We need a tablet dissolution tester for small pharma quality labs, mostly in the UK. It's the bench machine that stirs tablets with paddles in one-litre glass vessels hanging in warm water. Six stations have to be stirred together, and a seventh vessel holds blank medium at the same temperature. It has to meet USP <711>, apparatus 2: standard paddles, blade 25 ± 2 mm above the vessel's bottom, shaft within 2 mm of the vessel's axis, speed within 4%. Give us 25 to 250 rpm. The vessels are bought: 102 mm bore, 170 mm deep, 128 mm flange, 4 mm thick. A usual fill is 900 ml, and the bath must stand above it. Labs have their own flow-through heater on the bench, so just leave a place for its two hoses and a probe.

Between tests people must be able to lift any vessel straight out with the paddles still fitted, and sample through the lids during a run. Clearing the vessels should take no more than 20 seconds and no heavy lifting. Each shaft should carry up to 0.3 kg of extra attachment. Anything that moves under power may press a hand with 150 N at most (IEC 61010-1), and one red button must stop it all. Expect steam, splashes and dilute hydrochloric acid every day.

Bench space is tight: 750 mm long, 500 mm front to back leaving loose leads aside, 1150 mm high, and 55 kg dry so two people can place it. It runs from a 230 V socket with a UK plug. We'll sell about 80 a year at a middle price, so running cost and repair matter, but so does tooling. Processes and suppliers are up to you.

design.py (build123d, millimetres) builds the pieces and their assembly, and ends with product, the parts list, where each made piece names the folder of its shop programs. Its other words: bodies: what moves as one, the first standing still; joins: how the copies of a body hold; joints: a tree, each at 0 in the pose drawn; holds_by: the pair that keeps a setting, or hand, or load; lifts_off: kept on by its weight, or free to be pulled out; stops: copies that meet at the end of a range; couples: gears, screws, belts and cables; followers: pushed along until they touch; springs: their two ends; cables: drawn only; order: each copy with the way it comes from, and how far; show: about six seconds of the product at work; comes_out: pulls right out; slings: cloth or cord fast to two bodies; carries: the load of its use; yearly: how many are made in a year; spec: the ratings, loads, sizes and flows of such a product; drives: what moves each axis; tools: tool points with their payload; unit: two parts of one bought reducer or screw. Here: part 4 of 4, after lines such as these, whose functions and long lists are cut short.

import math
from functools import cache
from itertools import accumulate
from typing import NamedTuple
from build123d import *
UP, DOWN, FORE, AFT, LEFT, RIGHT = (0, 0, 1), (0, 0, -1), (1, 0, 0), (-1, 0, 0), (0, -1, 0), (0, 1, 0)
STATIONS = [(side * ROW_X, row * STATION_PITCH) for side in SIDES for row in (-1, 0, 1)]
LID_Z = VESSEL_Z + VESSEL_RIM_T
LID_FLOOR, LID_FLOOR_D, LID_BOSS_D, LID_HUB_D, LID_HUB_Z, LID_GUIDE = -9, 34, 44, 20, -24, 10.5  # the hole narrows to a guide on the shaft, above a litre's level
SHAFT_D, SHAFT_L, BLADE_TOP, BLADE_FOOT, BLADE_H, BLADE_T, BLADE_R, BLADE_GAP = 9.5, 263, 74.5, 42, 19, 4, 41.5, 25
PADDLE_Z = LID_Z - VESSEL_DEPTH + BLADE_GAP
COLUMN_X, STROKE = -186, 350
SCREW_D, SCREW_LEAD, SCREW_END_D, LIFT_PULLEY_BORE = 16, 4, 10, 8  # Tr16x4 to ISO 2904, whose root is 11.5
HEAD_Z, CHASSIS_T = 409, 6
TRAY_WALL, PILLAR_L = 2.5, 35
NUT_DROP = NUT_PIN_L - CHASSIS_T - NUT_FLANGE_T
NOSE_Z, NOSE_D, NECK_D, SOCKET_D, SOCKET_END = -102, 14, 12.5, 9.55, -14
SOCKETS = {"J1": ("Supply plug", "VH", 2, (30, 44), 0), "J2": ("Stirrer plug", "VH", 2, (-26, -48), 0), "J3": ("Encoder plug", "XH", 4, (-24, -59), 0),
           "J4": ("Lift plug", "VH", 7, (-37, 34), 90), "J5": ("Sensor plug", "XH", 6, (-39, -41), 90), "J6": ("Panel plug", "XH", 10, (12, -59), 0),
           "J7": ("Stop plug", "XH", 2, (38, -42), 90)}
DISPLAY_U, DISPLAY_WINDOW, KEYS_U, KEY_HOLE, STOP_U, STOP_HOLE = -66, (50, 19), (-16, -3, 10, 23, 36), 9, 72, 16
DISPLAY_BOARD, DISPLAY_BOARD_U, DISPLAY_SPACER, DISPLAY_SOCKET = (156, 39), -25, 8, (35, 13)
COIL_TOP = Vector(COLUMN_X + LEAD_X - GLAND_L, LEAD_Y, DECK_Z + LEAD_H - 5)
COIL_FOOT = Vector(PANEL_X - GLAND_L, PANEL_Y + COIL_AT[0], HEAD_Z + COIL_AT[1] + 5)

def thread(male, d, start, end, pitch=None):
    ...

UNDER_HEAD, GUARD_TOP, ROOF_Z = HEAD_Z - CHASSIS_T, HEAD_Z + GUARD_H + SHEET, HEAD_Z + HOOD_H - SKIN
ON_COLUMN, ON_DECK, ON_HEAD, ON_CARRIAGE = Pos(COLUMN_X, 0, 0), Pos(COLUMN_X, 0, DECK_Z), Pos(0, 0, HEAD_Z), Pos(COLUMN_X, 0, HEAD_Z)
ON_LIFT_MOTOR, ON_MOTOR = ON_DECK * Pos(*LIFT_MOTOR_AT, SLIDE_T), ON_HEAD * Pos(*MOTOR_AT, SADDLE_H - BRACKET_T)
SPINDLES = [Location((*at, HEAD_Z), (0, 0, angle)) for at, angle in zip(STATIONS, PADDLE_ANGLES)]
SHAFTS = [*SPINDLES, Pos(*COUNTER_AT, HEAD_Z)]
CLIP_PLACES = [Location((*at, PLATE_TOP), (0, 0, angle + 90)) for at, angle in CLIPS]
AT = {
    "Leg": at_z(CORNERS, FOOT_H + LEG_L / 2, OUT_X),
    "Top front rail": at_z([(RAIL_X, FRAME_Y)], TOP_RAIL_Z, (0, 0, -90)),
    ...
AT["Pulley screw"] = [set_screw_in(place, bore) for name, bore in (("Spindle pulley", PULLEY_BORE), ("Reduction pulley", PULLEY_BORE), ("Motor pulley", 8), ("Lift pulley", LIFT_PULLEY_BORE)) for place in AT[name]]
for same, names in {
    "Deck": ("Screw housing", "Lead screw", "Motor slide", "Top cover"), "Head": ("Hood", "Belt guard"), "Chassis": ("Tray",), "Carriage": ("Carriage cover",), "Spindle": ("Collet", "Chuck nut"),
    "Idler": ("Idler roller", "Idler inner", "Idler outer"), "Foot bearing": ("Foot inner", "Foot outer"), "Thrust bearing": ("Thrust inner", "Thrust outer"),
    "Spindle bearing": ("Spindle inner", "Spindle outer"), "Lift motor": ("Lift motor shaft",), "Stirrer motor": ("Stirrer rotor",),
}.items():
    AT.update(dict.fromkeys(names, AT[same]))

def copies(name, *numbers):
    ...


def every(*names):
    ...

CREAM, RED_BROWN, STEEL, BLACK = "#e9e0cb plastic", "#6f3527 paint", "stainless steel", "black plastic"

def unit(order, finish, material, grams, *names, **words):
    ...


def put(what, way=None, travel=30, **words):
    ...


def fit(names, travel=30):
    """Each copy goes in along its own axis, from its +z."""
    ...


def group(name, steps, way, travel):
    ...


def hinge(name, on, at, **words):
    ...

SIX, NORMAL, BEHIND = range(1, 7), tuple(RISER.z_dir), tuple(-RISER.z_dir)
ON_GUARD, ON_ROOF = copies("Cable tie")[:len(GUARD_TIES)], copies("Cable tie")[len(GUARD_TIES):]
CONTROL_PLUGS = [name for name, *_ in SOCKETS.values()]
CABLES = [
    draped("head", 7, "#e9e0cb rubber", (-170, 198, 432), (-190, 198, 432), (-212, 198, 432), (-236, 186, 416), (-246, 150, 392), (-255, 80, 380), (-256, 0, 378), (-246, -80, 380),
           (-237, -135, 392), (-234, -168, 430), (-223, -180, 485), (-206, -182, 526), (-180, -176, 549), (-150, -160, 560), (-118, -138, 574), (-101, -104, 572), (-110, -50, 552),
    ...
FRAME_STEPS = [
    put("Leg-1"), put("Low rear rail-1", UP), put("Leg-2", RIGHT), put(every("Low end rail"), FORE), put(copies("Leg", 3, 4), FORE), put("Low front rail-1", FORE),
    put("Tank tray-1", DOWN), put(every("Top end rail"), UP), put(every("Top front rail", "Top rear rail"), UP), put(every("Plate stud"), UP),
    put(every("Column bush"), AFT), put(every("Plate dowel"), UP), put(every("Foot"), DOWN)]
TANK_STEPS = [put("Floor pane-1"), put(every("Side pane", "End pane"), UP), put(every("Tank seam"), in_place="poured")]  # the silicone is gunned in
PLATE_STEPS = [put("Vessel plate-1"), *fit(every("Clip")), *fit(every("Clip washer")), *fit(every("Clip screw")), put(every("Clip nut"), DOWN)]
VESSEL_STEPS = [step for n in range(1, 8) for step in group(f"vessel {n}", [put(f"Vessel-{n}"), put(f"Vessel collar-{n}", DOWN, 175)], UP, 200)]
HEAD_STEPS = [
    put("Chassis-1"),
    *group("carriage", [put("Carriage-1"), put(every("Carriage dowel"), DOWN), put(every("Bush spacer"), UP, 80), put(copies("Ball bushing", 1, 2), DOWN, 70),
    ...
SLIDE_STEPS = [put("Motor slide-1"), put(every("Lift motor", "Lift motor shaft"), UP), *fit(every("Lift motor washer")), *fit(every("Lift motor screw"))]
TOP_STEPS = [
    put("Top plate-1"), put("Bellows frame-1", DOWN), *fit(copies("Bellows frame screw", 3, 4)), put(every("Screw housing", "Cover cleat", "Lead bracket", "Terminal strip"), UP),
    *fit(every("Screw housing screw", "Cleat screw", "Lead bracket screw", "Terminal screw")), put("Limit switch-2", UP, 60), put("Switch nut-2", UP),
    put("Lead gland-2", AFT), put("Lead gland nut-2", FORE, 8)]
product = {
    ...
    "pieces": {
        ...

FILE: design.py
        **unit("cable tie 2.5 wide on an ABS base 13 x 13", "white plastic", "ABS", 0.5, "Cable tie"),
        **unit("cable tie 2.5 wide on a saddle for an M3 screw", "white plastic", "PA6 V0", 0.5, "Tie saddle"),
        **unit("hexagon spacer M3 x 8, tapped through", "brass", "brass", 1, "Display spacer", threads=[thread(False, 3, (0, 0, 0), (0, 0, DISPLAY_SPACER))]),
        **unit("hexagon spacer M4 x 35, tapped through", "brass", "brass", 9, "Tray pillar", threads=[thread(False, 4, (0, 0, 0), (0, 0, PILLAR_L))]),
        **{name: unit(f"JST {series} connector, {ways} ways: header and keyed plug", "white plastic", "PA6 V0", 2, name)[name] for name, series, ways, *_ in SOCKETS.values()},
        **unit("JST XH connector, 10 ways: header and keyed plug", "white plastic", "PA6 V0", 2, "Display plug"),
        **unit("LED display CC56-12, four digits", BLACK, "PBT-GF30", 8, "Display"),
        **unit("tactile switch 6 x 6 with round cap", "light grey plastic", "PA6", 1, "Key"),
        **unit("stop button 16 mm, red mushroom, latching, one break contact 24 V 1 A", "#b5281e plastic", "PA6 V0", 15, "Stop button",
               threads=[thread(True, STOP_HOLE, (0, 0, 0), (0, 0, -10), 1)]),
        **unit("panel nut M16x1", BLACK, "PA6 V0", 0.5, "Stop button nut", threads=[thread(False, STOP_HOLE, (0, 0, 0), (0, 0, 3), 1)]),
        **unit("blanking plug for a 16 hole", "#d9cfb8 plastic", "PA6", 1, "Hood plug", flexible=True),
        **unit("mains plug BS 1363 with fuse 5 A", "#efe9da plastic", "PVC", 55, "Mains plug"),
    },
    "bodies": {
        "frame": [],
        "head": [*every("Chassis", "Carriage", "Ball bushing", "Bush spacer", "Carriage dowel", "Carriage screw", "Lift nut pin", "Bushing cap", "Bellows foot", "Circlip", "Rib", "Rib screw", "Rib side screw",
                        "Carriage cover", "Carriage cover screw", "Short ball stud", "Gas spring barrel", "Spindle housing", "Housing screw", "Spindle outer", "Bearing spacer", "Preload washer",
                        "Idler post", "Idler inner", "Idler washer", "Idler screw", "Post washer", "Post screw", "Spindle belt", "Reduction belt", "Motor bracket", "Stirrer motor",
                        "Motor screw", "Motor bracket screw", "Rear panel", "Panel screw", "Mains gland", "Mains gland nut", "Fuse holder", "Fuse holder nut", "Mains switch", "Earth stud", "Earth nut",
                        "Earth tag", "Earth screw", "Mains filter", "Filter screw", "Power supply", "Supply screw", "Control spacer", "Control board", "Board screw", *CONTROL_PLUGS, "Hood",
                        "Hood block", "Hood plug", "Tray", "Tray pillar", "Tray screw", "Fascia", "Fascia screw", "Fascia nut", "Window", "Display spacer", "Display board",
                        "Display", "Key", "Display plug", "Stop button", "Stop button nut", "Hood stud", "Edge grommet", "Mains plug",
                        "Home bracket", "Home screw", "Belt guard", "Guard pillar", "Guard screw", "Cable tie", "Tie saddle", "Tie screw", "Earth washer", "Pocket screw"),
                 *copies("Bellows screw", 3, 4), *copies("Bellows frame screw", 1, 2), *copies("Limit switch", 1, 3), *copies("Switch nut", 1, 3, 4),
                 "Ball socket-2", "Lead gland-1", "Lead gland nut-1"],
        "lift nut": ["Lift nut-1"],
        "lift screw": [*every("Lead screw", "Foot inner", "Thrust inner", "Thrust nut"), "Lift pulley-1", "Pulley screw-10"],
        "lift motor": ["Lift motor shaft-1", "Lift pulley-2", "Pulley screw-11"],
        **{f"spindle {n}": [f"{name}-{n}" for name in ("Spindle", "Spindle pulley", "Pulley screw", "Collet", "Chuck nut")] + copies("Spindle inner", 2 * n - 1, 2 * n) for n in SIX},
        **{f"paddle {n}": [f"Paddle shaft-{n}", f"Blade-{n}"] for n in SIX},
        "countershaft": ["Countershaft-1", "Spindle pulley-7", "Reduction pulley-1", *copies("Pulley screw", 7, 8), *copies("Spindle inner", 13, 14)],
        "stirrer motor": ["Stirrer rotor-1", "Motor pulley-1", "Pulley screw-9"],
        **{f"idler {n}": [f"Idler roller-{n}", f"Idler outer-{n}", f"Idler circlip-{n}"] for n in range(1, 5)},
        **{f"lid {n}": [f"Lid-{n}"] for n in SIX},
        **{f"clip {n}": [f"Clip-{n}"] for n in range(1, 19)},
    },
    "joins": [
        # TIG welds, dressed flush; the studs are arc-welded
        *([f"Leg-{leg}", rail, "weld"] for leg, side, end in ((1, "rear", 1), (2, "rear", 2), (3, "front", 1), (4, "front", 2))
          for rail in (f"Top {side} rail-1", f"Top end rail-{end}", f"Low {side} rail-1", f"Low end rail-{end}")),
        *([end, side, "weld"] for end in every("Top end rail") for side in every("Top front rail", "Top rear rail")),
        *(["Tank tray-1", rail, "weld"] for rail in every("Low front rail", "Low rear rail", "Low end rail")),
        *([f"Plate stud-{n}", rail, "weld"] for n, rail in enumerate(("Top end rail-1", "Top end rail-2") * 2 + ("Top front rail-1", "Top rear rail-1"), 1)),
        *([f"Paddle shaft-{n}", f"Blade-{n}", "weld"] for n in SIX),
        *([f"Foot-{n}", f"Leg-{n}", "press"] for n in range(1, 5)),
        *([f"Column bush-{n}", "Low rear rail-1" if n < 3 else "Top rear rail-1", "weld"] for n in range(1, 5)),
        ["Tank mat-1", "Tank tray-1", "rests"], ["Floor pane-1", "Tank mat-1", "rests"], ["Heater well-1", "Floor pane-1", "rests"],
        *([pane, "Floor pane-1", "glue"] for pane in every("Side pane", "End pane")),
        *([f"Tank seam-{n + 1}", pane, "glue"] for n in range(4) for pane in (f"Side pane-{n // 2 + 1}", f"End pane-{n % 2 + 1}")),
        # The collars are bonded with silicone, on a mandrel in the vessel's bore.
        *(join for n in range(1, 8) for join in ([f"Vessel-{n}", f"Vessel collar-{n}", "glue"], [f"Vessel collar-{n}", "Vessel plate-1", "rests"])), ["Lid-7", "Vessel-7", "rests"],
        *([copy, "Column bracket-1", "clamp"] for copy in every("Guide rod")),
        # The screw's foot is j5 and the carriage's dowels are m6, as sold; both are drawn at their nominal size
        ["Foot inner-1", "Lead screw-1", "press"],
        *([copy, "Carriage-1", "press"] for copy in every("Carriage dowel")),
        ["Plate dowel-1", "Top rear rail-1", "press"], ["Plate dowel-2", "Top front rail-1", "press"],
        *([f"Spindle inner-{k}", f"Spindle-{(k + 1) // 2}" if k < 13 else "Countershaft-1", "press"] for k in range(1, 15)),
        *([f"Circlip-{n}", f"Spindle housing-{n}", "snap"] for n in range(1, 8)), ["Thrust circlip-1", "Screw housing-1", "snap"],
        *([f"Idler outer-{n}", f"Idler roller-{n}", "press"] for n in range(1, 5)),
        *([f"Idler circlip-{n}", f"Idler roller-{n}", "snap"] for n in range(1, 5)),
        ["Ball socket-1", "Long ball stud-1", "snap"], ["Ball socket-2", "Short ball stud-1", "snap"],
        # The blocks are solvent-bonded with the chassis as their jig.
        *([copy, "Hood-1", "glue"] for copy in every("Hood block")), ["Window-1", "Fascia-1", "glue"], ["Hood plug-1", "Hood-1", "snap"],
        *([copy, "Belt guard-1", "glue"] for copy in ON_GUARD), *([copy, "Hood-1", "glue"] for copy in ON_ROOF),  # solvent-bonded
        ["Mains switch-1", "Rear panel-1", "snap"],
        *([copy, "Control board-1", "solder"] for copy in every(*CONTROL_PLUGS)),
        *([copy, "Display board-1", "solder"] for copy in every("Display", "Key", "Display plug")),
        # The bellows' end folds hold by adhesive tape, and peel back to reach the collars and grease the screw
        ["Lower bellows-1", "Bellows plate-1", "glue"], ["Lower bellows-1", "Chassis-1", "glue"], ["Upper bellows-1", "Bellows foot-1", "glue"], ["Upper bellows-1", "Bellows frame-1", "glue"],
        ["Mains plug-1", "Hood-1", "rests"],
    ],

    "joints": [
        {"name": "lift", "type": "slide", "on": "frame", "moves": "head", "at": [COLUMN_X, 0, HEAD_Z], "axis": UP, "range": [0, STROKE]},
        # The head stands on the nut, which hangs captive on two shoulder screws: a hand can lift the head no further than their heads.
        # Where the head meets its collar or a hand, the nut runs on alone, and leaves its switch within 10 of its 16 mm, so the screw never pulls the head down.
        {"name": "lift nut", "type": "slide", "on": "head", "moves": "lift nut", "at": [COLUMN_X, 0, UNDER_HEAD], "axis": UP, "range": [-NUT_DROP, 0],
         "holds_by": ["Lead screw-1", "Lift nut-1"]},
        hinge("lift screw", "frame", ON_DECK.position),
        hinge("lift motor", "frame", ON_LIFT_MOTOR.position),
        *(hinge(f"spindle {n}", "head", SPINDLES[n - 1].position) for n in SIX),
        hinge("countershaft", "head", SHAFTS[6].position),
        hinge("stirrer motor", "head", ON_MOTOR.position),
        *(hinge(f"idler {n}", "head", place.position) for n, place in enumerate(AT["Idler"], 1)),
        # A paddle slides and turns only while its chuck nut is slack.
        *({"name": f"paddle {n}", "type": "turn-slide", "on": f"spindle {n}", "moves": f"paddle {n}", "at": [*STATIONS[n - 1], HEAD_Z + NOSE_Z], "axis": UP, "range": [-20, 25],
           "comes_out": True, "holds_by": [f"Collet-{n}", f"Paddle shaft-{n}"]} for n in SIX),
        *({"name": f"lid {n}", "type": "slide", "on": "frame", "moves": f"lid {n}", "at": [*STATIONS[n - 1], LID_Z], "axis": UP,
           "range": [0, PADDLE_Z + BLADE_H + STROKE - LID_HUB_Z - LID_Z], "lifts_off": True} for n in SIX),
        *(hinge(f"clip {n}", "frame", place.position, holds_by=[f"Clip washer-{n}", f"Clip-{n}"]) for n, place in enumerate(CLIP_PLACES, 1)),
    ],
    "stops": [{"joint": "lift", "at": 0, "between": ["Chassis-1", "Stop collar-1"]}, {"joint": "lift", "at": STROKE, "between": ["Bushing cap-1", "Stop collar-2"]},
              {"joint": "lift nut", "at": 0, "between": ["Lift nut-1", "Chassis-1"]}, {"joint": "lift nut", "at": -NUT_DROP, "between": ["Lift nut-1", "Lift nut pin-1"]}],
    "couples": [
        {"follows": "lift screw", "drive": "lift", "ratio": -360 / SCREW_LEAD, "between": ["Lead screw-1", "Lift nut-1"], "unit": True},
        {"follows": "lift motor", "drive": "lift screw", "between": ["Lift pulley-2", "Lift pulley-1"], "belt": "Lift belt-1"},
        {"follows": "countershaft", "drive": "spindle 1", "between": ["Spindle pulley-7", "Spindle pulley-1"], "belt": "Spindle belt-1"},
        {"follows": "stirrer motor", "drive": "countershaft", "between": ["Motor pulley-1", "Reduction pulley-1"], "belt": "Reduction belt-1"},
        *({"follows": f"spindle {n}", "drive": "spindle 1", "between": [f"Spindle pulley-{n}", "Spindle pulley-1"], "belt": "Spindle belt-1"} for n in SIX[1:]),
        *({"follows": f"idler {n}", "drive": "spindle 1", "between": [f"Idler roller-{n}", "Spindle pulley-1"], "belt": "Spindle belt-1", "crossed": True} for n in range(1, 5)),
    ],
    # Each lid rides up on its blade, clear of the clips whether they are shut or open.
    "followers": [{"joint": f"lid {n}", "between": [f"Lid-{n}", f"Blade-{n}"], "toward": -1} for n in SIX],
    "slings": [[copy, "frame", "head"] for copy in every("Lower bellows", "Upper bellows")],
    # The coiled lead is a cable that stretches, and pulls with a few newtons only
    "springs": [{"copy": "Coiled lead-1", "from": ["frame", list(COIL_TOP)], "to": ["head", list(COIL_FOOT)]}],
    # Lift: 0.45 N m at 1.2 A and 300 rpm, 0.2 A idle. The greased Tr16x4 screw is 46 to 52% efficient. The bridge limits the current, as set on trimmer RV1: 230 N of thrust at worst and 306 N at best.
    # The head with its nut weighs 147 N bare and 184 N with paddles, lids and payload; the gas spring pushes 40 N when out and 53 N when in; its seal, the bushings, bellows and lead drag 35 to 60 N.
    # Lifting takes 204 N at most. RV1 is set and sealed on each run-in machine, so that the bare head stalls at 140 N under the top plate; a hand under the head gets 144 N at most: IEC 61010-1 allows 150.
    # With its paddles, 156 - 53 - 60 = 43 N at least seat the head on its collar.
    # Stirrers: one motor turns all six, 0.22 N m at 3000 rpm through 5:1.
    "drives": [{"joint": "lift", "by": ["Lift motor-1", "Lift motor shaft-1"], "rated": 230, "peak": 230, "speed": 20, "brake": True},
               {"joint": "spindle 1", "by": ["Stirrer motor-1", "Stirrer rotor-1"], "rated": 1.0, "peak": 2.0, "speed": 3500, "brake": False}],
    "tools": [{"on": f"Blade-{n}", "at": [*STATIONS[n - 1], PADDLE_Z], "payload_kg": 0.3} for n in SIX],
    # Mains, 230 V 1 A: plug, gland, fuse T2A and switch in the live core, filter, power supply.
    # The earth core goes to its own stud on the rear panel; a wire bonds that to a stud in the chassis, where filter and supply have a wire each. Only 24 V leaves the head.
    # 24 V 8.3 A from the supply to J1 of the control board, where each branch has its fuse.
    # Motor rail, 24 V behind relay K1, precharged through R12. The coil runs through the stop button (J7) and Q3, so that stop cuts both motors and drops the brake,
    # and only a key restarts them. The controller reads button and rail: it turns the drivers off too, and won't start with a welded contact.
    #   F1, T4A: stirrer motor 3.6 A by Q1 at J2.
    #   F2, T1.6A: lift motor 1 to 1.2 A by bridge U3, and its brake 0.2 A by Q2, at J4 through the coiled lead. It runs only while a key is held,
    #   and backs off when the current in shunt R1 rises 0.15 A above its running value or stays at the limit.
    # Control rail, 24 V behind F3, T0.5A: stop button, U1, and 30 mA to the limit switches: nut and home at J5, the upper at J4 through the coiled lead.
    # The stirrers run only while the home switch sees the frame, within 1.5 mm of the seat; a nut that leaves the head anywhere else shows as an obstruction.
    # 5 V 0.5 A from U1: controller U2, encoder at J3, display and keys at J6.
    "cables": CABLES,
    # The belts are endless: two go on together with a pulley, the spindle belt with its idler drawn back
    # Paddles and lids are listed with the head, though they are fitted last, with the head raised
    "order": [
        *FRAME_STEPS, put("Tank mat-1", UP, 240), *group("tank", TANK_STEPS, UP, 240), put("Heater well-1", UP, 240),
        *group("plate", PLATE_STEPS, UP, 30), put(every("Thumb nut"), UP), *VESSEL_STEPS, put("Lid-7", UP),
        put("Column bracket-1", AFT), *fit(every("Bracket screw", "Long ball stud"), 50), put("Bellows plate-1", UP), *fit(copies("Bellows screw", 1, 2)),
        put(every("Guide rod"), UP, 80), *fit(every("Pinch screw")), put("Stop collar-1", UP, 550), *fit(copies("Collar screw", 1, 2), 10), put("Lower bellows-1", UP, 700),
        *group("head", HEAD_STEPS, UP, 850), put("Stop collar-2", UP, 120), *fit(copies("Collar screw", 3, 4), 10), put("Upper bellows-1", UP, 520),
        *group("top", TOP_STEPS, UP, 110), *fit(every("Rod screw")),
        put(["Thrust inner-1", "Thrust outer-1"], UP, 80), put(["Thrust inner-2", "Thrust outer-2"], UP, 80), put("Thrust circlip-1", UP, 60), put("Thrust nut-1", UP, 60), put("Thrust nut-2", UP, 60),
        *group("lift motor", SLIDE_STEPS, UP, 30), *fit(every("Slide washer")), *fit(every("Slide screw")), put(every("Lift pulley"), UP), *fit(copies("Pulley screw", 10, 11), 10),
        put("Lift belt-1", in_place="threaded"), put("Top cover-1", UP, 110), *fit(every("Cover screw")),
        *group("gas spring", [put(every("Gas spring rod", "Gas spring barrel")), put("Ball socket-1", DOWN), put("Ball socket-2", UP)], AFT, 40), put("Coiled lead-1", AFT), put("Mains plug-1", UP),
    ],
    "show": [{"move": {f"clip {n}": 90 for n in range(1, 19)}, "seconds": 0.7}, {"move": {"lift": STROKE}, "seconds": 2}, {"move": {"lift": 0}, "seconds": 2},
             {"move": {"spindle 1": -720}, "seconds": 2, "steady": True}],
    # Water some 200 deep on the tank's floor, and a litre of medium in each vessel.
    "carries": [{"on": ["Floor pane-1"], "newtons": 340}, {"on": every("Vessel"), "newtons": 70}],
    "spec": {"grams": 47000, "volts": 230, "watts": 200},
}
